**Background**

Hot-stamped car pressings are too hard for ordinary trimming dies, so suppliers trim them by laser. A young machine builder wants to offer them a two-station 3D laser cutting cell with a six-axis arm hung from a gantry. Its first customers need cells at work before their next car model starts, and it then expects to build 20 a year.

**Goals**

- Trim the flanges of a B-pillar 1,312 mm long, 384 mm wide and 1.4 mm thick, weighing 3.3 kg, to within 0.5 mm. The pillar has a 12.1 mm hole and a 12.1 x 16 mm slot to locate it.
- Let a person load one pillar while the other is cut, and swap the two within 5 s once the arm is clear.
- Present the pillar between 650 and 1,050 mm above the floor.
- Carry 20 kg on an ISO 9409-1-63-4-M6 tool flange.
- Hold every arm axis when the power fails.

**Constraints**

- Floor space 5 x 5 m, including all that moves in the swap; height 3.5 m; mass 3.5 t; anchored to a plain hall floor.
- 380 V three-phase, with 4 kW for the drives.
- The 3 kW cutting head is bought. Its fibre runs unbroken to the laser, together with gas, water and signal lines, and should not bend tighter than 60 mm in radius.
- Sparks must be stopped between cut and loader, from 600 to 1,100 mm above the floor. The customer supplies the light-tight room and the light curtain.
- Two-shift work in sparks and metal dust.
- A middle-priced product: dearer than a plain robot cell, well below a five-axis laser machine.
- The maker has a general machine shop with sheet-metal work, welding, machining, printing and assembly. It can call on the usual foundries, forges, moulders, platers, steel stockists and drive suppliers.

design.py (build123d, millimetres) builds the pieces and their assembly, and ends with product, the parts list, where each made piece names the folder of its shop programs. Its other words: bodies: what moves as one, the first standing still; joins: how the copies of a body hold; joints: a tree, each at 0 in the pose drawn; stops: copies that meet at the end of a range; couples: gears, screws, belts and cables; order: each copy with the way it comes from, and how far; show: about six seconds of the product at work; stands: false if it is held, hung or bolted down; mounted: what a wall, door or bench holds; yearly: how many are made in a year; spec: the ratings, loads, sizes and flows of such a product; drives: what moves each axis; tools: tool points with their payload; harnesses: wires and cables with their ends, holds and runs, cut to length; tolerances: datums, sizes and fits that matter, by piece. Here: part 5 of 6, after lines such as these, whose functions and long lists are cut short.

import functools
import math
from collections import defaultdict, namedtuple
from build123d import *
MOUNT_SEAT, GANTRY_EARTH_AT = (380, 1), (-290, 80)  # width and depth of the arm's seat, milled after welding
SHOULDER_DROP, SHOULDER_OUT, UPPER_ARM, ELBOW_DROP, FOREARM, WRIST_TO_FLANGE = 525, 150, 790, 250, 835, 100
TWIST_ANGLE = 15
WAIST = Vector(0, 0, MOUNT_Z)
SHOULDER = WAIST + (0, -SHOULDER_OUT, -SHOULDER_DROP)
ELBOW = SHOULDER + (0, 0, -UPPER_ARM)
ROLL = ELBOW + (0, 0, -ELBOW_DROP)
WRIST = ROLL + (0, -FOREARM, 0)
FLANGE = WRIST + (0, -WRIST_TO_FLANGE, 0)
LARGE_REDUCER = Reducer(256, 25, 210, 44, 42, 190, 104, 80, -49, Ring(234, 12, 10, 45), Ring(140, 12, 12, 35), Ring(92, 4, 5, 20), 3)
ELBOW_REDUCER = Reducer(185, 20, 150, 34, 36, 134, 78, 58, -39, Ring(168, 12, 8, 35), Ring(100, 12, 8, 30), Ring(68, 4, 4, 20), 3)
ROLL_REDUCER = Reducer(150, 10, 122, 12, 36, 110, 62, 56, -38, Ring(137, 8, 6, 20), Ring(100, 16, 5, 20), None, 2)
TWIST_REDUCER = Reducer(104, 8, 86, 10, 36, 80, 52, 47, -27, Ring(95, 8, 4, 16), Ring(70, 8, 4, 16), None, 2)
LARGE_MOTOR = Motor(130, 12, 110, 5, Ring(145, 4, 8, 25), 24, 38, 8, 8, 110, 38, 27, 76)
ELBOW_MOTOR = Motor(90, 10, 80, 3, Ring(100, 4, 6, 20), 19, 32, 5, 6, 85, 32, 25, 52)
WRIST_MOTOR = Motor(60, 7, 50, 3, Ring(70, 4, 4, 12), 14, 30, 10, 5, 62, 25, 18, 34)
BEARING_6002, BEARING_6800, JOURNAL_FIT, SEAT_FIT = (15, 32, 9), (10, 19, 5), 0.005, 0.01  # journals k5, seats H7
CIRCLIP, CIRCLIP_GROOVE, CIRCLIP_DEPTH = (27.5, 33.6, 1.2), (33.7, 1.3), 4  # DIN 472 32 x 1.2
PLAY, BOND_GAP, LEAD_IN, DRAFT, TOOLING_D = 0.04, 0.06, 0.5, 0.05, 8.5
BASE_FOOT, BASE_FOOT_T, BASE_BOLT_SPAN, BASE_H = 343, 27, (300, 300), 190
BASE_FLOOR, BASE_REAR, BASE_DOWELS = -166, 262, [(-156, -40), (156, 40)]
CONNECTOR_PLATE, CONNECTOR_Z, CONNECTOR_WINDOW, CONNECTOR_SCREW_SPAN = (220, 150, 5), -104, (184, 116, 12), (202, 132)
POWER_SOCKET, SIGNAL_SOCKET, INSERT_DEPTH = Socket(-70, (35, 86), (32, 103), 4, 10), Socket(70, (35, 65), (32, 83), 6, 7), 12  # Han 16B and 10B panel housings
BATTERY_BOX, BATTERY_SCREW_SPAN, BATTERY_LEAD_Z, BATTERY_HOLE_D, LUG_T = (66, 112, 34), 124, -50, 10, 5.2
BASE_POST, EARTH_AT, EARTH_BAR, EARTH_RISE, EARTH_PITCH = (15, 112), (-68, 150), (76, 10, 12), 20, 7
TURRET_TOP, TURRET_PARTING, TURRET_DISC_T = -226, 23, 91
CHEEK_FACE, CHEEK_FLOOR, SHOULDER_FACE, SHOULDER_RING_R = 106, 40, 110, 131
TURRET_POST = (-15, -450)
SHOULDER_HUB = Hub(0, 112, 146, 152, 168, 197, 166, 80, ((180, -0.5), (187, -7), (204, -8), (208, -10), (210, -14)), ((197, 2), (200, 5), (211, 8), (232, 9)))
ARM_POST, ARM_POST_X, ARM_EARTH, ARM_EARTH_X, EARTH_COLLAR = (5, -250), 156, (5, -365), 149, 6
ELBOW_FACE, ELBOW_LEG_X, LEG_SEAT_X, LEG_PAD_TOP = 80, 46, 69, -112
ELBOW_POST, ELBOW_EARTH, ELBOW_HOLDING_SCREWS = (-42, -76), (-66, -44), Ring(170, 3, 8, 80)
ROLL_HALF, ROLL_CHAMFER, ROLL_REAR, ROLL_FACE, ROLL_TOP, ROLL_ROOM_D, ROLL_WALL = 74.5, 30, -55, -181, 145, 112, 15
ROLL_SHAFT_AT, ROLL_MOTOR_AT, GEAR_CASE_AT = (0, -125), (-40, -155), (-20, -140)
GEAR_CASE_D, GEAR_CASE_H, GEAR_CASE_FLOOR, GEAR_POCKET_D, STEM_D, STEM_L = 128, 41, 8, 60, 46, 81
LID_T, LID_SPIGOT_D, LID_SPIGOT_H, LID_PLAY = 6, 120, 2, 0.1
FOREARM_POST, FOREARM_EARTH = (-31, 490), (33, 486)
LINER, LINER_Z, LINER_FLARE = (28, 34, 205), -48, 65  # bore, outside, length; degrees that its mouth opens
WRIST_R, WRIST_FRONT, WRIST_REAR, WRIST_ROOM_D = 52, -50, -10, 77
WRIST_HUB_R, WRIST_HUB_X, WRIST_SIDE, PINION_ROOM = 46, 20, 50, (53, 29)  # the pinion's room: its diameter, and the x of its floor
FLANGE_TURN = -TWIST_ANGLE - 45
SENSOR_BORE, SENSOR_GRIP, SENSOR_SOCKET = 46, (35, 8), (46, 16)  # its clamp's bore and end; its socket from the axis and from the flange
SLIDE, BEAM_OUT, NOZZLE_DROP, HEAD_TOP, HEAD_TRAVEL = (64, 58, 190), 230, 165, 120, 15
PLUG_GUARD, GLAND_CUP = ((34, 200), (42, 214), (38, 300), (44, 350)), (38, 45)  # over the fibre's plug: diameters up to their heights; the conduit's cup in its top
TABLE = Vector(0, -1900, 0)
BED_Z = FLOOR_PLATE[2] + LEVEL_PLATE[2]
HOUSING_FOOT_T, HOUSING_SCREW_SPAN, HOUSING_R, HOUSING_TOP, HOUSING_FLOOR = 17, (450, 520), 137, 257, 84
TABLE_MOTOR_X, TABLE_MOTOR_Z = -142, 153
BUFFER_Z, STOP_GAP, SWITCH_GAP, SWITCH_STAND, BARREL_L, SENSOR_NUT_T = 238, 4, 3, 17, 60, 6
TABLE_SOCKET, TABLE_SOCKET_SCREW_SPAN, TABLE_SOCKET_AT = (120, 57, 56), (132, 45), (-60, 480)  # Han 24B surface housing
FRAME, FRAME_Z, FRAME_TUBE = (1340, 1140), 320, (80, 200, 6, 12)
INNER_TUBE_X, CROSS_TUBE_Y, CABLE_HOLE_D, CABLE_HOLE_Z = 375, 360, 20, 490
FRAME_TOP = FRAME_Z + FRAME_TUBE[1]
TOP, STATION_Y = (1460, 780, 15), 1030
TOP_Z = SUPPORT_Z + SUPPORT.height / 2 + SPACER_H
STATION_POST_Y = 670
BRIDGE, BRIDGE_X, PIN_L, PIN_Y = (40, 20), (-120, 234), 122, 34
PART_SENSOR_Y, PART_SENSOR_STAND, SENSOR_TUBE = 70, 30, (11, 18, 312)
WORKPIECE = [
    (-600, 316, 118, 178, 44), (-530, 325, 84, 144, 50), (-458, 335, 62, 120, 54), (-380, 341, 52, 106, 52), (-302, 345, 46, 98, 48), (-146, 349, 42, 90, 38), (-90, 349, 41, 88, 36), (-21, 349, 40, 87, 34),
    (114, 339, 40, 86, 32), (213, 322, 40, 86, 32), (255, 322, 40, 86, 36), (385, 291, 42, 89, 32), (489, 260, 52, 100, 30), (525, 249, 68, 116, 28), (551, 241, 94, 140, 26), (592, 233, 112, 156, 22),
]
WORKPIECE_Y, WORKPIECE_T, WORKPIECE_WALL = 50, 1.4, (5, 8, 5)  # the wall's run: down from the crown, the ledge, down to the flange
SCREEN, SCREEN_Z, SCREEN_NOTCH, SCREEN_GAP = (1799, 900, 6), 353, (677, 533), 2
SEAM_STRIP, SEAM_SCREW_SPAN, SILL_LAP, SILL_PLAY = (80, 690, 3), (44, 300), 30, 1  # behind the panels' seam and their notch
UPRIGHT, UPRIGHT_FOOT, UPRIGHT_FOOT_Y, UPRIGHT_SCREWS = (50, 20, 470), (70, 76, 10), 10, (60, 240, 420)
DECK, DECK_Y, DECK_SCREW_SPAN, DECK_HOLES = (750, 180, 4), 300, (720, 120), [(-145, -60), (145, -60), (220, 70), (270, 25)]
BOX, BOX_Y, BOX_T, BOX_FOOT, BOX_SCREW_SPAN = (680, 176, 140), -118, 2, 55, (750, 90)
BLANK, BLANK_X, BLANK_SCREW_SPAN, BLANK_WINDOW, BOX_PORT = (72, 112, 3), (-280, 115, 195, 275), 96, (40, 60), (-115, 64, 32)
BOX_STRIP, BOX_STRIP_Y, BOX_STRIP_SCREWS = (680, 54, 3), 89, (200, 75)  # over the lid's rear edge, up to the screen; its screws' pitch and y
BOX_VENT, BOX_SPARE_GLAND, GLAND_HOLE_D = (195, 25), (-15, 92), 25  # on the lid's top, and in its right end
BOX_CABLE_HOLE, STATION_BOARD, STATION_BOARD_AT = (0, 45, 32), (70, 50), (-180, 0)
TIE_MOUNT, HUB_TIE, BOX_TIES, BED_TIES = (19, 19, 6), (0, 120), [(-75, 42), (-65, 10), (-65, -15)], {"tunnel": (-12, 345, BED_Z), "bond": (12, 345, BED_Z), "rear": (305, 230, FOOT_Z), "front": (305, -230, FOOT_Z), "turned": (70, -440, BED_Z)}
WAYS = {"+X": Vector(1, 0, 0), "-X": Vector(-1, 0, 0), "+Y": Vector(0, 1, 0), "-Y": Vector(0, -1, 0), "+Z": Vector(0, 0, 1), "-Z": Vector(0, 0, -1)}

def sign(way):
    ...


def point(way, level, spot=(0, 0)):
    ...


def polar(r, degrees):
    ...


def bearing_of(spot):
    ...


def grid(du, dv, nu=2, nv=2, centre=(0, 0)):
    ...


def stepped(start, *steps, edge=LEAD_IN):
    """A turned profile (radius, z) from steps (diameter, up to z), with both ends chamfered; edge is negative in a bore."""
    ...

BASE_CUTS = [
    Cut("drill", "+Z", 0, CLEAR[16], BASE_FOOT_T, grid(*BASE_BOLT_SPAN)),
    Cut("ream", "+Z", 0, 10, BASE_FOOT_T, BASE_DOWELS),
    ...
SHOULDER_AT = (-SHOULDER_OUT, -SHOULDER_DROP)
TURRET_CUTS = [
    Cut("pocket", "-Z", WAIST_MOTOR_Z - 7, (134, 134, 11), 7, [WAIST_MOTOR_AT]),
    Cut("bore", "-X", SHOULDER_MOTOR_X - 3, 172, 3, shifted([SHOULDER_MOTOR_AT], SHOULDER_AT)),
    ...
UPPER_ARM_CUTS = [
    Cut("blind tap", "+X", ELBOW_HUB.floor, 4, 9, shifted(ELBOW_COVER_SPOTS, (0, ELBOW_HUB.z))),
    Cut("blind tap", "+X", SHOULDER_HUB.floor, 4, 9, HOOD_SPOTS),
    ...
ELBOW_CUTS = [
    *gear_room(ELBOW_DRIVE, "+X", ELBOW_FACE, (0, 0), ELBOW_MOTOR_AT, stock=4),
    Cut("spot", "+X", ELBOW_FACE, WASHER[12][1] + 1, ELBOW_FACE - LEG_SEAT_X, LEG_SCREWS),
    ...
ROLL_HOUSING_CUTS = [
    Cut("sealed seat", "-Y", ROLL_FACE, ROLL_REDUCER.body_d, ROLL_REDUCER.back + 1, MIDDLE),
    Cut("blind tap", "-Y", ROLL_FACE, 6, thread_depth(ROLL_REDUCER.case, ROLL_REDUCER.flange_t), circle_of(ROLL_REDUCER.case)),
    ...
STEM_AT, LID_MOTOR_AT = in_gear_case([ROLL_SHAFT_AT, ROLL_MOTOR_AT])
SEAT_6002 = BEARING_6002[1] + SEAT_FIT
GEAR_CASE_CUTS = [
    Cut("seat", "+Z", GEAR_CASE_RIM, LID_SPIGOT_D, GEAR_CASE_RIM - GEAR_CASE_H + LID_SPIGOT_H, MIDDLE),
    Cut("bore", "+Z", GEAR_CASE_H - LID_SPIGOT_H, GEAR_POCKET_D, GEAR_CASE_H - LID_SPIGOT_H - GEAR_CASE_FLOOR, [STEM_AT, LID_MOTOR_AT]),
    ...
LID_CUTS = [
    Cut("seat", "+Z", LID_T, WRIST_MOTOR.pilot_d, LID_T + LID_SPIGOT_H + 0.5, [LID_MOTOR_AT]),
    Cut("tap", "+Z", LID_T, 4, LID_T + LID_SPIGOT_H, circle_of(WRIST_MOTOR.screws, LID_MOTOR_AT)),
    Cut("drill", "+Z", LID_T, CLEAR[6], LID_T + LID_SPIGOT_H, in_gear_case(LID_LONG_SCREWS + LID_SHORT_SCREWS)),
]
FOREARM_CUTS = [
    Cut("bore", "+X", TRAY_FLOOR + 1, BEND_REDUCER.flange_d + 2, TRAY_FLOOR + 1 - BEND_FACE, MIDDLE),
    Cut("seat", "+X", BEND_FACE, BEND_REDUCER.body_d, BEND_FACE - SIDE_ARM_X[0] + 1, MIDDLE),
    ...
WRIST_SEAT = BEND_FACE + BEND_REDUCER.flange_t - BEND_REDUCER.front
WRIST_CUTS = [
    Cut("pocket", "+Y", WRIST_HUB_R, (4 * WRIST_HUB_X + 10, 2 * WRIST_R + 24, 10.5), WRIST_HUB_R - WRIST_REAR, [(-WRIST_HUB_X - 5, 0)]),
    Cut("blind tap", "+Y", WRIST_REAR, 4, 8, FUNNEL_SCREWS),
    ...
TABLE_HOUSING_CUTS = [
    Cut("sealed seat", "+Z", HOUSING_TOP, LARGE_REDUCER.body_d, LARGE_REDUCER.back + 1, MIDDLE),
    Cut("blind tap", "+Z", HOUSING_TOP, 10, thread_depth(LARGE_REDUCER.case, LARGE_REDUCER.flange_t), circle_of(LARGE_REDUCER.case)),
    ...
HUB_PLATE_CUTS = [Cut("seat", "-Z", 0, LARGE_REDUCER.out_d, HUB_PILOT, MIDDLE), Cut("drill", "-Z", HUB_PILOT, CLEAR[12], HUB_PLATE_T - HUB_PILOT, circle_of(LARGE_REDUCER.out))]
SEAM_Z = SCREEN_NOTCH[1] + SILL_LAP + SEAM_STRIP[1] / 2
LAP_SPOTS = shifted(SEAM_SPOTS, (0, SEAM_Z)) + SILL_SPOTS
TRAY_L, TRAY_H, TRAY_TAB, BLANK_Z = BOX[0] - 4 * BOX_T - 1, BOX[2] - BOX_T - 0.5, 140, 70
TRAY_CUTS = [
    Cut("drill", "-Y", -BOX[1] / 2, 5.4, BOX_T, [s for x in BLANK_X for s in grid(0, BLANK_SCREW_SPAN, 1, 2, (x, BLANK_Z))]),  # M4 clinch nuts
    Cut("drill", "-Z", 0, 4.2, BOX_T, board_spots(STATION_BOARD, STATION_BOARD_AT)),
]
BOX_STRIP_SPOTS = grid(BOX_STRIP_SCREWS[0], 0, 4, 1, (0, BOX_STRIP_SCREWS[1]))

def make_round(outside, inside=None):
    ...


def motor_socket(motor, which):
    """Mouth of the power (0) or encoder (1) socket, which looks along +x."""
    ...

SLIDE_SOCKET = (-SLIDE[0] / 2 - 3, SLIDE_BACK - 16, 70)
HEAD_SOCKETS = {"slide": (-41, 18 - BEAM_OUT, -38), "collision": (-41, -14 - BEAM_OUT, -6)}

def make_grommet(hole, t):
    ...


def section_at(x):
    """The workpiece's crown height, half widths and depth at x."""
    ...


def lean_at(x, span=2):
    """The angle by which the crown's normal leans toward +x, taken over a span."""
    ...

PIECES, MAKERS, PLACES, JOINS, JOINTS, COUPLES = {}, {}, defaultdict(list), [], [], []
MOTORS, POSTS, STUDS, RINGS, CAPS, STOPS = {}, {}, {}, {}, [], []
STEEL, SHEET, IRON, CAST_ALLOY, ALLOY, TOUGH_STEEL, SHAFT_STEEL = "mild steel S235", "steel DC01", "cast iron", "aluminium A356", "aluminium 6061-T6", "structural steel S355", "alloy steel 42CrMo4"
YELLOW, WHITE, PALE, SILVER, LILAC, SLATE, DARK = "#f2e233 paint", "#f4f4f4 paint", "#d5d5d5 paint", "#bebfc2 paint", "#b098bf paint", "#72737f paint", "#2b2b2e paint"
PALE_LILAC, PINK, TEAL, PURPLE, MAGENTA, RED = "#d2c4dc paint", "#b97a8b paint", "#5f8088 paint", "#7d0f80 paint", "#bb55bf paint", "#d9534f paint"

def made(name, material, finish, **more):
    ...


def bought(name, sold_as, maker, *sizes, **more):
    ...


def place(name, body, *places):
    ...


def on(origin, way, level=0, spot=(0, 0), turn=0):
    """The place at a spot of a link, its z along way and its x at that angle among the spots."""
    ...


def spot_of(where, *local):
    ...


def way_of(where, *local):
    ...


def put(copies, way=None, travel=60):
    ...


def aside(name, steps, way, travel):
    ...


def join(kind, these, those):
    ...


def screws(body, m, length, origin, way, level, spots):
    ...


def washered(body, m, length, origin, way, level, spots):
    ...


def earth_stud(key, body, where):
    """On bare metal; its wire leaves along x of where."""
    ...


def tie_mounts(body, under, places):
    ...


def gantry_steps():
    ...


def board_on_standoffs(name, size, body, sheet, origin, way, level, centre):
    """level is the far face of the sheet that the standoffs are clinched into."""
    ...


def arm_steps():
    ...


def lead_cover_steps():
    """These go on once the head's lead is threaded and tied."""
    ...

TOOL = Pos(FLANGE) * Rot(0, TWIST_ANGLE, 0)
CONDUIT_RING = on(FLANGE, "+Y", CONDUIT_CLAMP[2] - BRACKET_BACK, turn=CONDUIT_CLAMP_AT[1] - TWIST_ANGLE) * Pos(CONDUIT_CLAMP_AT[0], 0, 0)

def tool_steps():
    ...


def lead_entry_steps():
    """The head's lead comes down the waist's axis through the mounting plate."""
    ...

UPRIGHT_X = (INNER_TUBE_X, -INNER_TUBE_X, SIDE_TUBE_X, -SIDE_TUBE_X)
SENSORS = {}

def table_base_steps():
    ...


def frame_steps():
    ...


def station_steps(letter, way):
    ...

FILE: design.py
def centre_steps():
    """Terminal box, deck plates and screen."""
    box = TABLE + (0, BOX_Y, FRAME_TOP)
    tray = place(made("Box tray", SHEET, WHITE), "table", box)
    grommet = place(bought("Box grommet", "rubber grommet for a 32 hole", make_grommet, BOX_CABLE_HOLE[2], BOX_T, material="rubber EPDM", finish="black rubber", grams=4), "table", box + BOX_CABLE_HOLE[:2])
    blanks = place(made("Port cover", "PA12", "#d5d5d5 plastic"), "table", *[on(box, "-Y", -BOX[1] / 2, (x, BLANK_Z)) for x in BLANK_X])
    clinch = bought("Clinch nut", "CLINCH M4", make_round, stepped(-0.9, (5.4, 0), (7.9, 2), edge=0), stepped(-0.9, (4, 2), edge=0))
    nuts = place(clinch, "table", *[on(box, "+Y", BOX_T - BOX[1] / 2, spot) for spot in TRAY_CUTS[0].spots])
    join("press", nuts, tray)
    lid = place(made("Box lid", SHEET, WHITE), "table", box)
    lid_nuts = place(clinch, "table", *[on(box, "-Z", BOX[2] - BOX_T, spot) for spot in BOX_STRIP_SPOTS])
    profile = stepped(-BOX_T - 2, (GLAND_HOLE_D + 0.6, 0), (40, 4), (30, 9), (18, 13))
    gland = bought("Stepped grommet", "closed stepped rubber grommet for a 25 hole", make_round, profile, material="rubber EPDM", finish="grey rubber", grams=12)
    glands = place(gland, "table", on(box, "+Z", BOX[2], BOX_VENT), on(box, "+X", BOX[0] / 2, BOX_SPARE_GLAND))
    join("press", lid_nuts + glands, lid)
    closed = [
        put(lid),
        put(lid_nuts, "-Z", 10),
        *[put([copy], way, 10) for copy, way in zip(glands, ("+Z", "+X"))],
        put(place(made("Box strip", STEEL, WHITE), "table", box + (0, BOX_STRIP_Y, BOX[2])), "+Z", 10),
        *washered("table", 4, 10, box, "+Z", BOX[2] + BOX_STRIP[2], BOX_STRIP_SPOTS),
    ]
    fitted = [
        put(tray),
        put(nuts, "+Y", 10),
        *board_on_standoffs("Station board", STATION_BOARD, "table", tray, box, "+Z", 0, STATION_BOARD_AT),
        put(grommet, "+Z", 10),
        tie_mounts("table", tray, {f"box {k}": box + (*spot, BOX_T) for k, spot in enumerate(BOX_TIES)}),
        put(blanks, "-Y", 20),
        screws("table", 4, 8, box, "-Y", -BOX[1] / 2 - BLANK[2], TRAY_CUTS[0].spots),
    ]
    steps = [
        put(place(made("Deck plate", STEEL, MAGENTA), "table", *[TABLE + (0, y, FRAME_TOP) for y in (-DECK_Y, DECK_Y)]), "+Z"),
        *washered("table", 6, 12, TABLE, "+Z", FRAME_TOP + DECK[2], [s for y in (-DECK_Y, DECK_Y) for s in grid(*DECK_SCREW_SPAN, centre=(0, y))]),
        *aside("terminal box", fitted, "+Z", 60),
        *aside("box lid", closed, "+Z", 150),
        *washered("table", 6, 12, box, "+Z", 2 * BOX_T, grid(*BOX_SCREW_SPAN)),
    ]
    panels = [place(made(f"{word} screen panel", STEEL, SILVER), "table", on(TABLE, "-Y", SCREEN[2]))[0] for word in ("Left", "Right")]
    laps = [place(made(name, STEEL, SILVER), "table", on(TABLE, "-Y", SCREEN[2] + SEAM_STRIP[2], (0, z))) for name, z in (("Screen sill", 0), ("Screen seam strip", SEAM_Z))]
    return steps + [
        put(panels, "+Y", 8),
        *washered("table", 8, 16, TABLE, "+Y", SCREEN[2], [(x, FRAME_TOP + UPRIGHT_FOOT[2] + z) for x in UPRIGHT_X for z in UPRIGHT_SCREWS]),
        *[put(lap, "+Y", 50) for lap in laps],
        *washered("table", 6, 10, TABLE, "+Y", SCREEN[2] + SEAM_STRIP[2], LAP_SPOTS),
    ]


ORDER = [
    *gantry_steps(),
    *aside("arm", arm_steps(), "-Z", 100),
    screws("gantry", 16, 45, WAIST, "-Z", 2 - BASE_FOOT_T, grid(*BASE_BOLT_SPAN)),
    *tool_steps(),
    *lead_entry_steps(),
    earth_stud("gantry", "gantry", on(WAIST, "-Z", -MOUNT_SEAT[1], GANTRY_EARTH_AT, 90)),
    *CAPS,
    *lead_cover_steps(),
    *table_base_steps(),
    *frame_steps(),
    *station_steps("A", "-Y"),
    *station_steps("B", "+Y"),
    *centre_steps(),
]

# The cabinets of the controller and the laser are left out. From 380 V three-phase the controller gives, at the sockets on the arm's base and beside the table:
# - seven servo amplifier outputs, U V W and earth, 400 V: 6 A for waist, shoulder and index, 2.5 A for the elbow, 1.2 A for each wrist motor
# - 24 V, 5 A: a switched output for each brake, and the supply of the two position switches and the two part sensors, each on an input
# - 5 V, 1 A: the serial absolute encoders; a fused 6 V battery on the base keeps the arm's counts, and one in the cabinet the table's
# The head's lead runs on unbroken to both cabinets. It brings fibre, gas and water, and the height slide's 24 V amplifier, brake and encoder; it takes back the nozzle's signal.
# The collision mount's two closed contacts lie in the two channels of the stop circuit, which shuts the beam off, opens the amplifiers' contactors and drops all brakes.
# The light-tight room and the light curtain round the table are left out with the cabinets.
# Every motor, and the upper arm, elbow and forearm, has its own earth wire from the bar in the base. Gantry, table bed, rotating frame and both table tops are earthed too.
# The encoders' screens go to the frame through the encoder board's standoffs, and the table's through its socket.
ARM_AXES = ("waist", "shoulder", "elbow", "roll", "bend", "twist")
ARM_WIRE = "flex PTFE 600 V"
MOTOR_LEADS = {LARGE_MOTOR: ("AWG16", 6, 0.8), ELBOW_MOTOR: ("AWG18", 2.5, 0.5), WRIST_MOTOR: ("AWG18", 1.2, 0.3)}
PHASES = (("U", "brown"), ("V", "black"), ("W", "grey"), ("PE", "green-yellow"))
ENCODER_CABLE, DATA_PAIR = "3x2x0.14 screened twisted-pair robot cable", "1x2x0.08 screened twisted-pair robot cable"
INLINE_Y, INLINE_Z, INLINE_X = 405, 38, {"twist encoder": -13, "bend encoder": -4, "bend power": 6, "twist power": 16}  # the plug pairs under the forearm's hatch


def along_link(origin, *spots):
    return [origin + spot for spot in spots]


def motor_ends(joint):
    """All motor plugs are sealed to IP67."""
    size, where, parts = MOTORS[joint]
    plugs = ("M12 power 6", "M8 6") if size is WRIST_MOTOR else ("M17 6", "M12 8")
    return {
        f"{joint} {word}": {"on": parts[2 + k], "by": plugs[k], "at": spot_of(where, *motor_socket(size, k)), "out": way_of(where, 1, 0, 0), "keyed": "labelled, and cut to reach its own motor"}
        for k, word in enumerate(("power", "encoder"))
    }


def insert_end(copy, socket):
    at = WAIST + (socket.x, BASE_REAR + CONNECTOR_PLATE[2] - INSERT_DEPTH, CONNECTOR_Z)
    contacts = grid(27 / socket.columns, 6, socket.columns, socket.rows)
    return {"on": copy, "by": "ferrule", "at": at, "out": [0, -1, 0], "pins": {str(k): at + (u, 0, v) for k, (u, v) in enumerate(contacts, 1)}}  # the ferrules are the insert's crimp contacts


def stud_end(key):
    copy, where = STUDS[key]
    return {"on": copy, "by": "ring M6", "at": spot_of(where, 0, 0, EARTH_COLLAR), "out": way_of(where, 1, 0, 0), "row": way_of(where, 0, 0, 1)}


def bar_end(key, side=-1, ways=0):
    """On one side of an earth bar, that many ways from its middle."""
    copy, where = STUDS[key]
    return {"on": copy, "by": "ferrule", "at": spot_of(where, ways * EARTH_PITCH, side * EARTH_BAR[1] / 2, EARTH_RISE + EARTH_BAR[2] / 2), "out": way_of(where, 0, side, 0), "row": way_of(where, 1, 0, 0), "pitch": EARTH_PITCH}


def tie(copy, at, along):
    return {"tie": copy, "at": at, "along": WAYS[along]}


def cable(kind, start, end, *cores, taken=0):
    """Pin to pin, behind those that another cable has taken at the far end."""
    return {"kind": kind, "from": start, "to": end, "cores": [[net, str(pin), str(pin + taken), colour, amps] for pin, (net, colour, amps) in enumerate(cores, 1)]}


def encoder_cores(axis):
    return ("+5V", "red", 0.1), ("GND", "black", 0.1), (f"SD{axis}P", "green", 0.02), (f"SD{axis}N", "yellow", 0.02), ("BAT", "white", 0.001), ("SCREEN", "grey", 0)  # the last is the screen's drain wire


def power_wires(joint):
    """Net, kind and amps of each pin of a motor's plug."""
    (gauge, amps, brake), axis = MOTOR_LEADS[MOTORS[joint][0]], ARM_AXES.index(joint) + 1
    leads = [(net if net == "PE" else f"{net}{axis}", f"{gauge} {ARM_WIRE} {colour}", amps * (net != "PE")) for net, colour in PHASES]
    return leads + [(f"BRAKE{axis}", f"AWG22 {ARM_WIRE} red", brake), ("BRAKE_0V", f"AWG22 {ARM_WIRE} blue", brake)]


def encoder_leads(joint, start, end):
    """Single wires for supply and battery, and a thin screened pair for the data."""
    pair = cable(DATA_PAIR, start, end, *encoder_cores(ARM_AXES.index(joint) + 1))
    single = [core for core in pair["cores"] if core[0] in ("+5V", "GND", "BAT")]
    pair["cores"] = [core for core in pair["cores"] if core not in single]
    return [[net, f"{start}.{a}", f"{end}.{b}", f"AWG26 {ARM_WIRE} {colour}", amps] for net, a, b, colour, amps in single], [pair]


def inline_end(name, way, mate):
    return {"by": "Micro-Fit 2x3" if "power" in name else "DF11 2x3", "mates": mate, "body": "forearm", "at": WRIST + (INLINE_X[name], INLINE_Y, INLINE_Z), "out": WAYS[way], "row": WAYS["+Z"], "keyed": "labelled", "after": "@forearm"}


def wrist_pigtails():
    """Each wrist motor goes into the forearm with its two short leads on; the arm's harness meets them under the hatch."""
    ways = {
        "bend power": ("+Z", "+X", [(-2, 330, 30), (2, 360, 38)]),
        "bend encoder": ("+Z", "+X", [(-24, 328, 28), (-14, 360, 37)]),
        "twist power": ("+X", "+Z", [(38, 446, 2), (44, 430, 30), (44, 395, 36), (30, 376, 36)]),
        "twist encoder": ("+Z", "+X", [(-24, 428, 28), (-32, 395, 33), (-35, 360, 15), (-30, 345, -15), (-8, 340, -30), (10, 338, -5), (0, 348, 27), (-12, 375, 37)]),
    }
    pigtails = []
    for name, (way, row, spots) in ways.items():
        joint, word = name.split()
        plug = motor_ends(joint)[name] | {"exit": WAYS[way], "row": WAYS[row], "after": f"{joint.title()} motor pulley-1"}  # angled
        wires, cables = encoder_leads(joint, "motor", "inline") if word == "encoder" else ([[net, f"motor.{pin}", f"inline.{pin}", *wire] for pin, (net, *wire) in enumerate(power_wires(joint), 1)], [])
        run = {"via": ["motor", *along_link(WRIST, *spots), "inline"], "cover": "sleeve"}
        pigtails.append({"name": name.capitalize(), "after": "@twist motor", "ends": {"motor": plug, "inline": inline_end(name, "-Y", f"Arm.{name}")}, "runs": [run], "wires": wires, "cables": cables})
    return pigtails


def arm_harness():
    """The leads lie loose in a wide, spatter-proof silicone sleeve, their second insulation, so that each twists by itself.

    On the stretch that lies along its axis no joint asks more than 720 degrees a metre; the encoders' pairs bear 740 and the single wires 1,700.
    """
    links = ("upper arm", "elbow", "forearm")
    ends = {
        "power": insert_end("Power socket insert-1", POWER_SOCKET),
        "earth": bar_end("base"),
        "signal": insert_end("Signal socket insert-1", SIGNAL_SOCKET),
        "battery": {"on": "Battery box-1", "by": "lead", "at": WAIST + (0, BASE_REAR + CONNECTOR_PLATE[2], CONNECTOR_Z + BATTERY_LEAD_Z), "out": [0, -1, 0], "row": [1, 0, 0], "pitch": 2},
        **{f"{link} earth": stud_end(link) for link in links},
        **{f"J{k}": {"board": "Encoder board-1", "ref": f"J{k}", "keyed": "labelled"} for k in range(1, 9)},
    }
    wires = [["PE", "power.4", "earth.7", "2.5 mm2 flex green-yellow"]]
    wires += [["PE", f"earth.{way}", f"{link} earth.1", f"AWG16 {ARM_WIRE} green-yellow"] for way, link in enumerate(links, 8)]
    cables, data = [], [["5V_IN", "signal.1", "J7.1", "AWG22 red", 0.6], ["GND", "signal.2", "J7.2", "AWG22 black", 0.6]]
    for k, joint in enumerate(ARM_AXES):
        wires += [[net, f"earth.{k + 1}" if net == "PE" else f"power.{6 * k + pin}", f"{joint} power.{pin}", *wire] for pin, (net, *wire) in enumerate(power_wires(joint), 1)]
        single, pair = encoder_leads(joint, f"J{k + 1}", f"{joint} encoder")
        wires, cables = wires + single, cables + pair
        data += [[f"SD{k + 1}{pole}", f"signal.{3 + 2 * k + n}", f"J7.{3 + 4 * (k % 3) + 2 * n + k // 3}", f"AWG26 {colour}", 0.02] for n, (pole, colour) in enumerate((("P", "green"), ("N", "yellow")))]
        ends |= motor_ends(joint)
    for name in INLINE_X:
        ends[name] = inline_end(name, "+Y", f"{name.capitalize()}.inline")
    holds = {
        "base": tie(POSTS["base"], WAIST + (1, BASE_POST[1], -80), "-Y"),
        "turret": tie(POSTS["turret"], WAIST + (0, -1, TURRET_POST[1]), "-Z"),
        "shoulder": tie(POSTS["shoulder"], SHOULDER + (SHOULDER_HUB.floor + 10, 15, -36), "-Z") | {"along": Vector(0.6, 0, -0.8)},
        "upper arm": tie(POSTS["upper arm"], SHOULDER + (184, 18, ARM_POST[1]), "-Z"),
        "elbow": tie(POSTS["elbow"], ELBOW + (-68, -29, ELBOW_POST[1]), "-Z"),
        "forearm": tie(POSTS["forearm"], WRIST + (FOREARM_POST[0] + 11, FOREARM_POST[1], 18), "-Y"),
    }
    service_loop = along_link(WAIST, (12, 205, -70), (50, 195, -25), (75, 165, -45), (40, 165, -78))  # lets the connector plate come 150 out, so that a hand reaches in behind it
    runs = [
        ["power", *along_link(WAIST, (-72, 205, -92), (-80, 180, -40), (-40, 195, -22), (-5, 180, -60)), "base"],
        *[[f"J{k}", *service_loop, "base"] for k in range(1, 7)],
        ["base", *along_link(WAIST, (6, 45, -88), (13, 2, -150), (12, 0, -310)), "turret"],
        ["turret", *along_link(WAIST, (0, 40, -505), (-15, 150, -495), (-70, 185, -450)), "waist power"],
        ["turret", *along_link(WAIST, (0, 40, -520), (-20, 140, -515), (-70, 172, -480)), "waist encoder"],
        ["turret", *along_link(WAIST, (4, -30, -495), (0, -70, -465), (-25, -88, -395), (-70, -120, -340)), "shoulder power"],
        ["turret", *along_link(WAIST, (8, -34, -505), (4, -78, -470), (-28, -95, -395), (-90, -122, -340)), "shoulder encoder"],
        ["turret", *along_link(SHOULDER, (-20, 138, 20), (-80, 112, -8), (-105, 60, -6), (-65, 18, -2), (30, 13, 0), (120, 14, 2), (156, 15, -14)), "shoulder", *along_link(SHOULDER, (194, 15, -80), (190, 16, -160)), "upper arm"],
        ["upper arm", *along_link(ELBOW, (165, 16, 200), (150, 14, 90), (148, 13, 36), (105, 11, 0), (-30, 11, 0), (-70, 4, -8), (-86, -16, -34)), "elbow"],
        ["elbow", *along_link(ELBOW, (-68, -28, -135), (-80, -30, -185)), "elbow power"],
        ["elbow", *along_link(ELBOW, (-72, -26, -135), (-100, -28, -180)), "elbow encoder"],
        ["elbow", *along_link(ELBOW, (-82, -36, -102), (-98, -46, -76), (-80, -46, -15), (-55, -54, 14)), "roll power"],
        ["elbow", *along_link(ELBOW, (-90, -38, -110), (-110, -54, -76), (-88, -56, 5), (-58, -64, 36)), "roll encoder"],
        ["elbow", *along_link(ELBOW, (-55, -36, -112), (-15, -62, -105)), "elbow earth"],
        ["elbow", *along_link(ROLL, (-52, -4, 110), (-15, 22, 56), (0, -8, 18), (0, -60, 13), (0, -220, 11)), "forearm"],
        *[["forearm", WRIST + (x, 440, INLINE_Z - 2), name] for name, x in INLINE_X.items()],
        ["forearm", *along_link(WRIST, (-14, 466, 10), (6, 452, -12), (24, 452, -28)), "forearm earth"],
        ["earth", *along_link(WAIST, (-25, 158, -136), (-4, 166, -108)), "base"],
        ["upper arm", "upper arm earth"],
    ]
    runs = [{"via": run, "cover": "sleeve"} if "earth" not in run[0] + run[-1] else run for run in runs]
    inner = {name: ends.pop(name) for name in ("signal", "J7", "battery", "J8")}
    return [
        {"name": "Arm", "after": "@forearm", "ends": ends, "holds": holds, "runs": runs, "wires": wires, "cables": cables},
        *wrist_pigtails(),
        {"name": "Signal", "after": "Battery box-1", "ends": {name: inner[name] for name in ("signal", "J7")}, "runs": [{"via": ["signal", WAIST + (35, 200, CONNECTOR_Z), "J7"], "cover": "twisted"}], "wires": data},
        {
            "name": "Battery",
            "after": "Battery box-1",
            "ends": {name: inner[name] for name in ("battery", "J8")},
            "runs": [{"via": ["battery", *along_link(WAIST, (10, 235, -150), (36, 222, -125)), "J8"], "cover": "sleeve"}],
            "wires": [["BAT_IN", "battery.1", "J8.1", "AWG24 red", 0.01], ["GND", "battery.2", "J8.2", "AWG24 black", 0.01]],
        },
    ]


def lead(name, after, start, end, way, holds, kind, *cores):
    """One cable with these cores, or without them an earth wire of that size; way is from the table's axis."""
    via = [stop if stop in holds else TABLE + stop for stop in way]
    content = {"cables": [cable(kind, "start", "end", *cores)]} if cores else {"wires": [["PE", "start.1", "end.1", f"{kind} flex green-yellow"]]}
    return {"name": name, "after": after, "ends": {"start": start, "end": end}, "holds": holds, "runs": [["start", *via, "end"]], **content}


def gantry_earth():
    copy, where = STUDS["gantry"]
    return lead("Gantry earth", copy, stud_end("gantry"), {"by": "open", "at": spot_of(where, 70, 0, EARTH_COLLAR), "out": way_of(where, -1, 0, 0)}, [], {}, "10 mm2")


def table_harnesses():
    def gland(x, way="-Y"):
        y = TABLE_SOCKET_AT[1] - TABLE_SOCKET[1] / 2 * (way == "-Y")
        return {"on": "Table socket-1", "by": "mould", "at": TABLE + (x, y, BED_Z + 20), "out": WAYS[way]}  # a cable gland with crimp contacts behind it

    def sensor(key):
        copy, where = SENSORS[key]
        return {"on": copy, "by": "mould", "at": spot_of(where, 0, 0, BARREL_L), "out": way_of(where, 0, 0, 1)}

    def in_box(k):
        return tie(POSTS[f"box {k}"], TABLE + (BOX_TIES[k][0], BOX_Y + BOX_TIES[k][1], FRAME_TOP + BOX_T + TIE_MOUNT[2] + 2.5), "-X")

    def on_bed(*names):
        return {key: tie(POSTS[key], TABLE + BED_TIES[key] + (0, 0, TIE_MOUNT[2] + 2.5), "-X" if key == "turned" else "-Y") for key in names}

    def header(k):
        return {"board": "Station board-1", "ref": f"J{k}", "keyed": "labelled", "fitted_in_place": True}

    plugs, bed, box, supply = motor_ends("index"), "Sensor nut, thread lock-3", "@terminal box", [("+24V", "brown", 0.03), ("GND", "blue", 0.03)]
    phases = [(net if net == "PE" else f"{net}7", colour, 6 * (net != "PE")) for net, colour in PHASES]
    round_the_bed = [(30, 425, 58), (110, 436, 55), (200, 436, 55), (290, 370, 64), "rear", "front", (290, -370, 64), (200, -438, 55), "turned", (10, -412, 68)]
    up_the_middle = ["tunnel", (-8, 280, 59), (-8, 50, 59), (-8, 0, 100), (-8, 0, 330), (0, -68, 470), (0, -68, 530), (-25, -72, 555), "box", (-135, -80, 560), (-188, -100, 580)]
    on_hub = tie(POSTS["hub"], TABLE + (*HUB_TIE, FRAME_Z + TIE_MOUNT[2] + 2.5), "+Y")
    leads = [
        lead("Index power", bed, gland(-108), plugs["index power"], [(-150, 370, 90), (-260, 240, 145)], {}, "6x1 screened cable", *phases, ("BRAKE7", "red", 0.8), ("BRAKE_0V", "blue", 0.8)),
        lead("Index encoder", bed, gland(-88), plugs["index encoder"], [(-140, 350, 115), (-290, 230, 165)], {}, ENCODER_CABLE, *encoder_cores(7)),
        lead("Home switch", bed, gland(-30), sensor("home"), [(-16, 400, 76)], {}, "3x0.25 cable", *supply, ("HOME", "black", 0.01)),
        lead("Turned switch", bed, gland(-12), sensor("turned"), round_the_bed, on_bed("rear", "front", "turned"), "3x0.25 cable", *supply, ("TURNED", "black", 0.01)),
        lead("Stations", box, gland(-68), header(1), up_the_middle, on_bed("tunnel") | {"box": in_box(0)}, "4x0.25 robot cable", ("24V_IN", "brown", 0.06), ("GND", "blue", 0.06), ("PART_A", "black", 0.01), ("PART_B", "white", 0.01)),
        lead("Bed earth", bed, gland(TABLE_SOCKET_AT[0] + TABLE_SOCKET[0] / 2, "+X"), stud_end("bed"), [], {}, "4 mm2"),
        lead("Frame earth", STUDS["hub"][0], gland(-48), bar_end("hub", -1, 0.5), ["bond", (8, 280, 59), (8, 50, 59), (8, 0, 100), (8, 0, 315), (3, 45, 352), "hub"], on_bed("bond") | {"hub": on_hub}, "4 mm2"),
    ]
    for k, (letter, s) in enumerate((("A", -1), ("B", 1)), 1):
        y, hole, inward = s * STATION_Y + PART_SENSOR_Y, BOX_Y + BOX_CABLE_HOLE[1] - 4, "+Y" if s < 0 else "-Y"
        way = [(BRIDGE_X[0], y, 570), (-90, y - s * 70, 520), "post", (-3, s * 570, CABLE_HOLE_Z), (-3, s * 310, CABLE_HOLE_Z), (3 * s, hole + 45 * s, 485), (4 * s, hole, 525), (-8, BOX_Y + BOX_TIES[k][1] + 15, 555), "box"]
        lower, upper = ({"post": tie(POSTS[letter], TABLE + (0, s * STATION_POST_Y, z), inward)} for z in (505, 530))
        leads.append(lead(f"Part sensor {letter}", box, sensor(letter), header(k + 1), way, lower | {"box": in_box(k)}, "3x0.25 cable", *supply, (f"PART_{letter}", "black", 0.01)))
        way = [(25, s * 200 + 50, 420), (3, s * 310, CABLE_HOLE_Z), (3, s * 570, CABLE_HOLE_Z), "post"]
        leads.append(lead(f"Top earth {letter}", STUDS[letter][0], bar_end("hub", s, 3 + s / 2), stud_end(letter), way, upper, "4 mm2"))
    return leads


def head_harnesses():
    """One unbroken lead from the gantry to the head, through the hollow axes of waist, shoulder, elbow, roll and twist. It crosses the bend's axis in the open, beside the wrist's hub.
    Between the upper arm and the tool nothing grips it: that length takes the twist, and the loop beside the elbow gives what the bend draws through the forearm.
    The conduit ends in the clamp on the bracket, which leaves the fibre room for a wide turn between the stays.
    """
    ring, up, left = RINGS["Gantry clamp"], way_of(TOOL, 0, 0, 1), way_of(TOOL, -1, 0, 0)
    arch = along_link(FLANGE, (96, -230, 358), (116, -215, 420), (150, -165, 455), (190, -105, 430), (214, -60, 355), (206, -46, 275), (172, -56, 203), (124, -70, 140))
    inward = along_link(FLANGE, (45, -75, 54), (20, -62, 24), (5, -36, 6))
    forearm = along_link(WRIST, (0, -50, 0), (0, 0, 0), (0, 110, -22), *[(0, y, LINER_Z) for y in (220, 330, 440)], (0, 510, -37), (0, 570, -16), (0, 620, -6))
    elbow = along_link(ROLL, (0, -130, -6), (0, -55, -6), (-22, 0, -6), (-75, 22, -4), (-150, 18, 10), (-220, 5, 60), (-240, -5, 130), (-210, -10, 205), (-140, -12, 248))
    elbow += along_link(ELBOW, (-50, -9, 3), (20, -8, 0), (95, -8, -4), (135, -8, 14), (153, -9, 60), (160, -10, 140), (175, -12, 300))
    shoulder = along_link(SHOULDER, (196, -12, -130), (195, -12, -55), (172, -11, -2), (120, -9, 14), (25, -12, 6))
    turret = along_link(WAIST, (-55, -160, -530), (-115, -130, -545), (-130, -65, -560), (-85, -10, -555), (-30, 20, -510), (-12, 18, -420), (-12, 0, -310), (-12, 0, -190), (-4, 0, -70))
    contacts = [(f"CRASH_{channel}{end}", colour, 0.01) for channel, end, colour in (("A", 1, "brown"), ("A", 2, "white"), ("B", 1, "blue"), ("B", 2, "black"))]
    servo = [(net if net == "PE" else f"{net}8", f"{colour} 0.5 mm2", 2.5 * (net != "PE")) for net, colour in PHASES] + [("BRAKE8", "orange", 0.3), ("BRAKE_0V", "blue", 0.3)]  # 5 A at the peak

    def servo_cable(start, end):
        return cable("12x0.14 screened hybrid servo robot cable", start, end, *servo, *encoder_cores(8)) | {"d": 7.5}

    def jumper(name, plug, copy, at, out, way, content):
        """From the head's own terminals on to the slide or the collision mount."""
        ends = {"head": {"on": "Cutting head-1", "at": spot_of(TOOL, *HEAD_SOCKETS[name]), "out": left, **plug}, name: {"on": copy, "at": at, "out": out, **plug}}
        return {"name": f"{name.title()} jumper", "after": STUDS["gantry"][0], "ends": ends, "runs": [["head", *[spot_of(TOOL, *spot) for spot in way], name]], "cables": [content]}

    crash = cable("4x0.25 robot cable", "head", "cabinets", *contacts, taken=12)
    crash["cores"] = [[net, pin, pin, *rest] for net, _, pin, *rest in crash["cores"]]
    mount = on(FLANGE, "-Y", turn=FLANGE_TURN)
    lead = {
        "name": "Head",
        "after": STUDS["gantry"][0],
        "ends": {
            "head": {"on": "Cutting head-1", "by": "fitting", "at": spot_of(TOOL, 0, -BEAM_OUT, PLUG_GUARD[-1][1] - GLAND_CUP[1]), "out": up, "pitch": 1, "fitted_in_place": True},  # the fibre's QBH plug, threaded first, and the hoses' fittings and the cables' plugs, put on afterwards
            "cabinets": {"by": "open", "at": spot_of(ring, 0, 0, 50), "out": [0, 0, -1]},
        },
        "holds": {
            "bracket": {"by": "Conduit clamp half-1", "at": CONDUIT_RING.position, "along": way_of(CONDUIT_RING, -1, 0, 0)},
            "tool": {"by": "Lead grip-1", "at": FLANGE, "along": WAYS["+Y"]},
            "upper arm": tie(POSTS["upper arm"], SHOULDER + (195, -11, ARM_POST[1]), "+Z"),
            "gantry": {"by": "Gantry clamp-1", "at": ring.position, "along": WAYS["+Z"]},
        },
        "runs": [
            {"via": ["tool", *forearm, *elbow, "upper arm", *shoulder, *turret, "gantry", "cabinets"], "cover": "sleeve"},
            {"via": ["head", *arch, "bracket"], "cover": "grey conduit 26"},
            {"via": ["bracket", *inward, "tool"], "cover": "sleeve"},
        ],
        "cables": [
            {"kind": "armoured robot laser fibre", "d": 6, "from": "head", "to": "cabinets"},
            {"kind": "PA hose for cutting gas, 20 bar", "d": 8, "from": "head", "to": "cabinets"},
            *[{"kind": f"PU hose for cooling water, {word}", "d": 6, "from": "head", "to": "cabinets"} for word in ("feed", "return")],
            {"kind": "screened robot cable for the nozzle's sensor", "d": 4, "from": "head", "to": "cabinets"},
            servo_cable("head", "cabinets"),
            crash,
        ],
    }
    return [
        lead,
        jumper("slide", {"by": "M17 12", "amps": 8}, "Head slide-1", spot_of(TOOL, *SLIDE_SOCKET), left, [(-135, -202, -24), (-158, -174, 16), (-132, -145, 56)], servo_cable("head", "slide")),
        jumper("collision", {"by": "M8 4"}, "Collision mount-1", spot_of(mount, -SENSOR_SOCKET[0], 0, SENSOR_SOCKET[1]), way_of(mount, -1, 0, 0), [(-115, -225, 5), (-112, -150, 20), (-105, -70, 60), (-90, -25, 78)], cable("4x0.25 robot cable", "head", "collision", *contacts)),
    ]


FREE_LENGTHS = {
    "Arm": [310, *[300] * 6, 465, 360, 350, 340, 395, 530, 225, 855, 190, 225, 215, 265, 155, 540, 90, 95, 95, 100, 115, 145, 115],
    "Bend power": [110],
    "Bend encoder": [120],
    "Twist power": [160],
    "Twist encoder": [315],
    "Signal": [135],
    "Battery": [115],
    "Gantry earth": [60],
    "Index power": [410],
    "Index encoder": [465],
    "Home switch": [125],
    "Turned switch": [505, 475, 405, 155],
    "Stations": [130, 940, 190],
    "Bed earth": [83],
    "Frame earth": [135, 725, 66],
    "Top earth A": [915, 90],
    "Top earth B": [580, 90],
    "Part sensor A": [650, 740, 110],
    "Part sensor B": [785, 915, 110],
    "Head": [2270, 1300, 50, 690, 154],
    "Slide jumper": [220],
    "Collision jumper": [330],
}


def cut_to_length(harness):
    """Writes each free length behind the end or hold at which it starts."""
    lengths = iter(FREE_LENGTHS.get(harness["name"], ()))
    for run in harness["runs"]:
        via = run["via"] if isinstance(run, dict) else run
        via[:-1] = [entry for stop in via[:-1] for entry in ([stop, next(lengths, 0)] if isinstance(stop, str) else [stop])]
    return harness


HARNESSES = [cut_to_length(harness) for harness in (*arm_harness(), *head_harnesses(), gantry_earth(), *table_harnesses())]

# Rated and peak N m, and degrees a second; the ratios are 129, 129, 133, 90, 80, 45 and 133
RATINGS = {"waist": (1300, 3100, 195), "shoulder": (1300, 3100, 175), "elbow": (440, 1030, 180), "roll": (66, 190, 360), "bend": (44, 96, 360), "twist": (33, 73, 550), "index": (1300, 3100, 60)}
PARKED = (0, -45, -62, 0, 17, 15)  # the arm's six axes, above the screen
STAND_OFF, TRIM, CLEARANCE, CUT_STEP = 1, 4, 60, 45  # the nozzle's gap, the strip trimmed off the front flange, the lift before and after, the longest step


def arm_pose(x, gap):
    """The six angles that hold the nozzle square to the front flange of station B, that gap over its trim line, with the slide at mid-travel."""
    crown, _, flange, depth = section_at(x)
    edge = TABLE + (x, STATION_Y + WORKPIECE_Y - flange + TRIM, TOP_Z + TOP[2] + crown - depth + WORKPIECE_T)
    tool = Pos(edge) * Rot(0, lean_at(x, 160), 0) * Rot(0, 0, bearing_of((-edge.Y, x)) / 2) * Pos(0, BEAM_OUT + WRIST_TO_FLANGE, NOZZLE_DROP + gap)
    wrist = tool.position
    out, down = math.hypot(wrist.X, wrist.Y) - SHOULDER_OUT, SHOULDER.Z - wrist.Z
    waist, reach = bearing_of((-wrist.Y, wrist.X)), math.hypot(out, down)
    shoulder = bearing_of((down, out)) - math.degrees(math.acos((UPPER_ARM**2 + reach**2 - FOREARM**2 - ELBOW_DROP**2) / (2 * UPPER_ARM * reach)))
    below, ahead = polar(UPPER_ARM, shoulder)
    dip = bearing_of((out - ahead, down - below)) - bearing_of((FOREARM, ELBOW_DROP))
    hand = Rot(-dip, 0, 0) * Rot(0, 0, -waist) * tool
    back = way_of(hand, 0, 1, 0)
    roll, bend = bearing_of((-back.Z, back.X)), -math.degrees(math.acos(back.Y))
    side = way_of(Rot(-bend, 0, 0) * Rot(0, roll, 0) * hand, 1, 0, 0)
    return tuple(round(angle, 2) for angle in (waist, shoulder, shoulder + dip, roll, bend, TWIST_ANGLE + bearing_of((side.X, side.Z))))


def arm_move(angles, seconds, height=0, **more):
    return {"move": {**dict(zip(RATINGS, angles)), "height": height}, "seconds": seconds, **more}


CUT_X = [WORKPIECE[0][0] + CUT_STEP]
for end, *_ in WORKPIECE[1:-1]:
    start = CUT_X[-1]
    count = math.ceil((end - start) / CUT_STEP)
    CUT_X += [start + (end - start) * (k + 1) / count for k in range(count)]
CUT = [arm_pose(x, STAND_OFF) for x in CUT_X]
SHOW = [
    arm_move(arm_pose(CUT_X[0], CLEARANCE), 1.2, HEAD_TRAVEL),
    arm_move(CUT[0], 0.5),
    *[arm_move(angles, 0.07, steady=True) for angles in CUT[1:]],
    arm_move(arm_pose(CUT_X[-1], 3 * CLEARANCE), 0.5, HEAD_TRAVEL),
    arm_move(PARKED, 0.8),
    {"move": {"index": 180}, "seconds": 4.5},
]


GEAR_POSITION, GEAR_PLACE = 0.06, 0.05  # with the pilots' play a spur pair's 0.2 of backlash stays within 0.08 to 0.32; the bevel pairs' shims take up the rest


def close_seats(cuts, datums=(), faces=()):
    """All seats are H8. Those of a housing for gears have their position from its datums, and the faces that set the gears their place."""
    seats = [{"at": point(cut.way, cut.level - sign(cut.way) * cut.depth / 2, spot), "d": cut.d, "size": "H8"} for cut in cuts if "seat" in cut.kind for spot in cut.spots]
    if not datums:
        return {"general": "ISO 2768-mK", "features": seats}
    return {"general": "ISO 2768-mK", "datums": datums, "features": [seat | {"position": GEAR_POSITION} for seat in seats] + [{"at": at, "place": GEAR_PLACE} for at in faces]}


def seat_datums(way, level, d, centre=(0, 0)):
    """A point on the face round a seat, and one on its wall."""
    return [point(way, level - sign(way) * depth, (centre[0] + d / 2 + out, centre[1])) for depth, out in ((0, 5), (4, 0))]

TOLERANCES = {
    "together": [["Elbow housing", "Roll housing"]],  # their two pin holes are reamed through the leg at assembly, with the roll axis clocked square
    **{name: close_seats(cuts) for name, cuts in (("Arm base", BASE_CUTS), ("Upper arm", UPPER_ARM_CUTS), ("Forearm", FOREARM_CUTS), ("Hub plate", HUB_PLATE_CUTS))},
    "Turret": close_seats(TURRET_CUTS, seat_datums("+Z", TURRET_TOP, LARGE_REDUCER.body_d) + seat_datums("+X", SHOULDER_FACE, LARGE_REDUCER.body_d, SHOULDER_AT)[:1]),
    "Elbow housing": close_seats(ELBOW_CUTS, seat_datums("+X", ELBOW_FACE, ELBOW_REDUCER.body_d)),
    "Roll housing": close_seats(ROLL_HOUSING_CUTS, seat_datums("-Y", ROLL_FACE, ROLL_REDUCER.body_d), seat_datums("+Z", ROLL_TOP, STEM_D, ROLL_SHAFT_AT)[:1]),
    "Roll gear case": close_seats(GEAR_CASE_CUTS, seat_datums("+Z", 0, STEM_D - PLAY, STEM_AT), [point("-Z", CIRCLIP_DEPTH + BEARING_6002[2] + CIRCLIP_GROOVE[1] - STEM_L, (STEM_AT[0] + SEAT_6002 / 2 + 0.4, STEM_AT[1]))]),
    "Roll motor flange": close_seats(LID_CUTS, [Vector(LID_SPIGOT_D / 4, 0, -LID_SPIGOT_H), Vector((LID_SPIGOT_D - LID_PLAY) / 2, 0, -LID_SPIGOT_H / 2)]),
    "Wrist housing": close_seats(WRIST_CUTS, seat_datums("-Y", WRIST_FRONT, TWIST_REDUCER.body_d), seat_datums("+X", WRIST_SEAT, PINION_ROOM[0])[:1]),
    "Table housing": close_seats(TABLE_HOUSING_CUTS, seat_datums("+Z", HOUSING_TOP, LARGE_REDUCER.body_d), seat_datums("-X", TABLE_MOTOR_X, LARGE_MOTOR.pilot_d, (0, TABLE_MOTOR_Z))[:1]),
}


def copies(name):
    piece = MAKERS[name]()
    return [where * piece for where in PLACES[name]]


if __name__ == "__main__":
    assembly = Compound(children=[
        *copies("Post"),  # Post
        *copies("Foot plate"),  # Foot plate
        *copies("Post cap"),  # Post cap
        *copies("Front long beam"),  # Front long beam
        *copies("Rear long beam"),  # Rear long beam
        *copies("Cross member"),  # Cross member
        *copies("Mounting plate"),  # Mounting plate
        *copies("Beam pad"),  # Beam pad
        *copies("Cap screw M16x40, thread lock"),  # Cap screw M16x40, thread lock
        *copies("Turret"),  # Turret
        *copies("Arm base"),  # Arm base
        *copies("Upper arm"),  # Upper arm
        *copies("Elbow housing"),  # Elbow housing
        *copies("Roll housing"),  # Roll housing
        *copies("Roll gear case"),  # Roll gear case
        *copies("Roll motor flange"),  # Roll motor flange
        *copies("Roll pinion shaft"),  # Roll pinion shaft
        *copies("Bearing 6002 inner ring"),  # Bearing 6002 inner ring
        *copies("Bearing 6002 outer ring"),  # Bearing 6002 outer ring
        *copies("Parallel key 5"),  # Parallel key 5
        *copies("Spacer ring 15x11.5"),  # Spacer ring 15x11.5
        *copies("Spacer ring 15x7"),  # Spacer ring 15x7
        *copies("Circlip"),  # Circlip
        *copies("Roll spur gear"),  # Roll spur gear
        *copies("Wrist motor stator"),  # Wrist motor stator
        *copies("Wrist motor rotor"),  # Wrist motor rotor
        *copies("Wrist motor brake"),  # Wrist motor brake
        *copies("Wrist motor encoder"),  # Wrist motor encoder
        *copies("Roll bevel pinion"),  # Roll bevel pinion
        *copies("Roll bevel gear"),  # Roll bevel gear
        *copies("Roll reducer case"),  # Roll reducer case
        *copies("Roll reducer output"),  # Roll reducer output
        *copies("Roll reducer input"),  # Roll reducer input
        *copies("Roll cable tube"),  # Roll cable tube
        *copies("Roll bell mouth"),  # Roll bell mouth
        *copies("Gear shim 14"),  # Gear shim 14
        *copies("Set screw M5x8, thread lock"),  # Set screw M5x8, thread lock
        *copies("Cap screw M4x12, thread lock"),  # Cap screw M4x12, thread lock
        *copies("Grease plug M10, thread lock"),  # Grease plug M10, thread lock
        *copies("Grease plug M8, thread lock"),  # Grease plug M8, thread lock
        *copies("Set screw M5x10, thread lock"),  # Set screw M5x10, thread lock
        *copies("Cap screw M6x60, thread lock"),  # Cap screw M6x60, thread lock
        *copies("Cap screw M6x20, thread lock"),  # Cap screw M6x20, thread lock
        *copies("Tube bush 44"),  # Tube bush 44
        *copies("O-ring 119"),  # O-ring 119
        *copies("Lip seal 48"),  # Lip seal 48
        *copies("Cap screw M5x20, thread lock"),  # Cap screw M5x20, thread lock
        *copies("Gear shim 62"),  # Gear shim 62
        *copies("Arm stop dog"),  # Arm stop dog
        *copies("Cap screw M10x25, thread lock"),  # Cap screw M10x25, thread lock
        *copies("Tie post 50"),  # Tie post 50
        *copies("Earth stud"),  # Earth stud
        *copies("Hole plug"),  # Hole plug
        *copies("Elbow cable tube"),  # Elbow cable tube
        *copies("Elbow reducer case"),  # Elbow reducer case
        *copies("Elbow reducer output"),  # Elbow reducer output
        *copies("Elbow reducer input"),  # Elbow reducer input
        *copies("Elbow gear"),  # Elbow gear
        *copies("Elbow motor stator"),  # Elbow motor stator
        *copies("Elbow motor rotor"),  # Elbow motor rotor
        *copies("Elbow motor brake"),  # Elbow motor brake
        *copies("Elbow motor encoder"),  # Elbow motor encoder
        *copies("Elbow pinion"),  # Elbow pinion
        *copies("O-ring 145"),  # O-ring 145
        *copies("Lip seal 50"),  # Lip seal 50
        *copies("Cap screw M4x20, thread lock"),  # Cap screw M4x20, thread lock
        *copies("Tube bush 46"),  # Tube bush 46
        *copies("Cap screw M8x35, thread lock"),  # Cap screw M8x35, thread lock
        *copies("O-ring 76"),  # O-ring 76
        *copies("Tie post 100"),  # Tie post 100
        *copies("Dowel 8x24"),  # Dowel 8x24
        *copies("Diamond pin 8x24"),  # Diamond pin 8x24
        *copies("Washer M12"),  # Washer M12
        *copies("Cap screw M12x50, thread lock"),  # Cap screw M12x50, thread lock
        *copies("Large cable tube"),  # Large cable tube
        *copies("Large reducer case"),  # Large reducer case
        *copies("Large reducer output"),  # Large reducer output
        *copies("Large reducer input"),  # Large reducer input
        *copies("Large gear"),  # Large gear
        *copies("Large motor stator"),  # Large motor stator
        *copies("Large motor rotor"),  # Large motor rotor
        *copies("Large motor brake"),  # Large motor brake
        *copies("Large motor encoder"),  # Large motor encoder
        *copies("Large pinion"),  # Large pinion
        *copies("O-ring 205"),  # O-ring 205
        *copies("Lip seal 65"),  # Lip seal 65
        *copies("Tube bush 57"),  # Tube bush 57
        *copies("Cap screw M10x45, thread lock"),  # Cap screw M10x45, thread lock
        *copies("O-ring 106"),  # O-ring 106
        *copies("Cap screw M8x25, thread lock"),  # Cap screw M8x25, thread lock
        *copies("Stop pin"),  # Stop pin
        *copies("Cap screw M12x35, thread lock"),  # Cap screw M12x35, thread lock
        *copies("Earth bar"),  # Earth bar
        *copies("Connector plate"),  # Connector plate
        *copies("Power socket"),  # Power socket
        *copies("Power socket insert"),  # Power socket insert
        *copies("Signal socket"),  # Signal socket
        *copies("Signal socket insert"),  # Signal socket insert
        *copies("Battery box"),  # Battery box
        *copies("Lead bush"),  # Lead bush
        *copies("Standoff"),  # Standoff
        *copies("Encoder board"),  # Encoder board
        *copies("Cap screw M3x8, thread lock"),  # Cap screw M3x8, thread lock
        *copies("Cap screw M4x8, thread lock"),  # Cap screw M4x8, thread lock
        *copies("Cap screw M4x10, thread lock"),  # Cap screw M4x10, thread lock
        *copies("Cap screw M5x12, thread lock"),  # Cap screw M5x12, thread lock
        *copies("Tie post 20"),  # Tie post 20
        *copies("Cap screw M8x30, thread lock"),  # Cap screw M8x30, thread lock
        *copies("Forearm"),  # Forearm
        *copies("Lead liner"),  # Lead liner
        *copies("Wrist housing"),  # Wrist housing
        *copies("Bend reducer case"),  # Bend reducer case
        *copies("Bend reducer output"),  # Bend reducer output
        *copies("Bend reducer input"),  # Bend reducer input
        *copies("Wrist cross shaft"),  # Wrist cross shaft
        *copies("Bearing 6800 inner ring"),  # Bearing 6800 inner ring
        *copies("Bearing 6800 outer ring"),  # Bearing 6800 outer ring
        *copies("Lip seal 12"),  # Lip seal 12
        *copies("Parallel key 4"),  # Parallel key 4
        *copies("Parallel key 3"),  # Parallel key 3
        *copies("Bend pulley"),  # Bend pulley
        *copies("Twist pulley"),  # Twist pulley
        *copies("Twist bevel pinion"),  # Twist bevel pinion
        *copies("Twist bevel gear"),  # Twist bevel gear
        *copies("Twist reducer case"),  # Twist reducer case
        *copies("Twist reducer output"),  # Twist reducer output
        *copies("Twist reducer input"),  # Twist reducer input
        *copies("Wrist cable tube"),  # Wrist cable tube
        *copies("Tool flange"),  # Tool flange
        *copies("Gear shim 12"),  # Gear shim 12
        *copies("Set screw M4x5, thread lock"),  # Set screw M4x5, thread lock
        *copies("O-ring 83"),  # O-ring 83
        *copies("Lip seal 40"),  # Lip seal 40
        *copies("Gear shim 52"),  # Gear shim 52
        *copies("Tie post 70"),  # Tie post 70
        *copies("Cap screw M3x25, thread lock"),  # Cap screw M3x25, thread lock
        *copies("Cap screw M3x30, thread lock"),  # Cap screw M3x30, thread lock
        *copies("Cap screw M3x12, thread lock"),  # Cap screw M3x12, thread lock
        *copies("Tube bush 35"),  # Tube bush 35
        *copies("Wrist funnel"),  # Wrist funnel
        *copies("Cap screw M4x16, thread lock"),  # Cap screw M4x16, thread lock
        *copies("Wrist motor plate"),  # Wrist motor plate
        *copies("Bend motor pulley"),  # Bend motor pulley
        *copies("Bend belt"),  # Bend belt
        *copies("Twist motor pulley"),  # Twist motor pulley
        *copies("Twist belt"),  # Twist belt
        *copies("Dowel 10x24"),  # Dowel 10x24
        *copies("Diamond pin 10x24"),  # Diamond pin 10x24
        *copies("Cap screw M10x12, thread lock"),  # Cap screw M10x12, thread lock
        *copies("Cable guard"),  # Cable guard
        *copies("Elbow side plate"),  # Elbow side plate
        *copies("Cap screw M6x16, thread lock"),  # Cap screw M6x16, thread lock
        *copies("Elbow stop pin"),  # Elbow stop pin
        *copies("Stop sleeve"),  # Stop sleeve
        *copies("Roll motor cover"),  # Roll motor cover
        *copies("Cover screw"),  # Cover screw
        *copies("Forearm hatch"),  # Forearm hatch
        *copies("Belt cover"),  # Belt cover
        *copies("Cap screw M16x45, thread lock"),  # Cap screw M16x45, thread lock
        *copies("Collision mount"),  # Collision mount
        *copies("Head stay"),  # Head stay
        *copies("Head bracket"),  # Head bracket
        *copies("Head slide"),  # Head slide
        *copies("Cutting head"),  # Cutting head
        *copies("Lead grip"),  # Lead grip
        *copies("Conduit clamp half"),  # Conduit clamp half
        *copies("Cap screw M6x65, thread lock"),  # Cap screw M6x65, thread lock
        *copies("Dowel 6x14"),  # Dowel 6x14
        *copies("Cap screw M6x90, thread lock"),  # Cap screw M6x90, thread lock
        *copies("Cap screw M6x25, thread lock"),  # Cap screw M6x25, thread lock
        *copies("Lead seal"),  # Lead seal
        *copies("Gantry clamp"),  # Gantry clamp
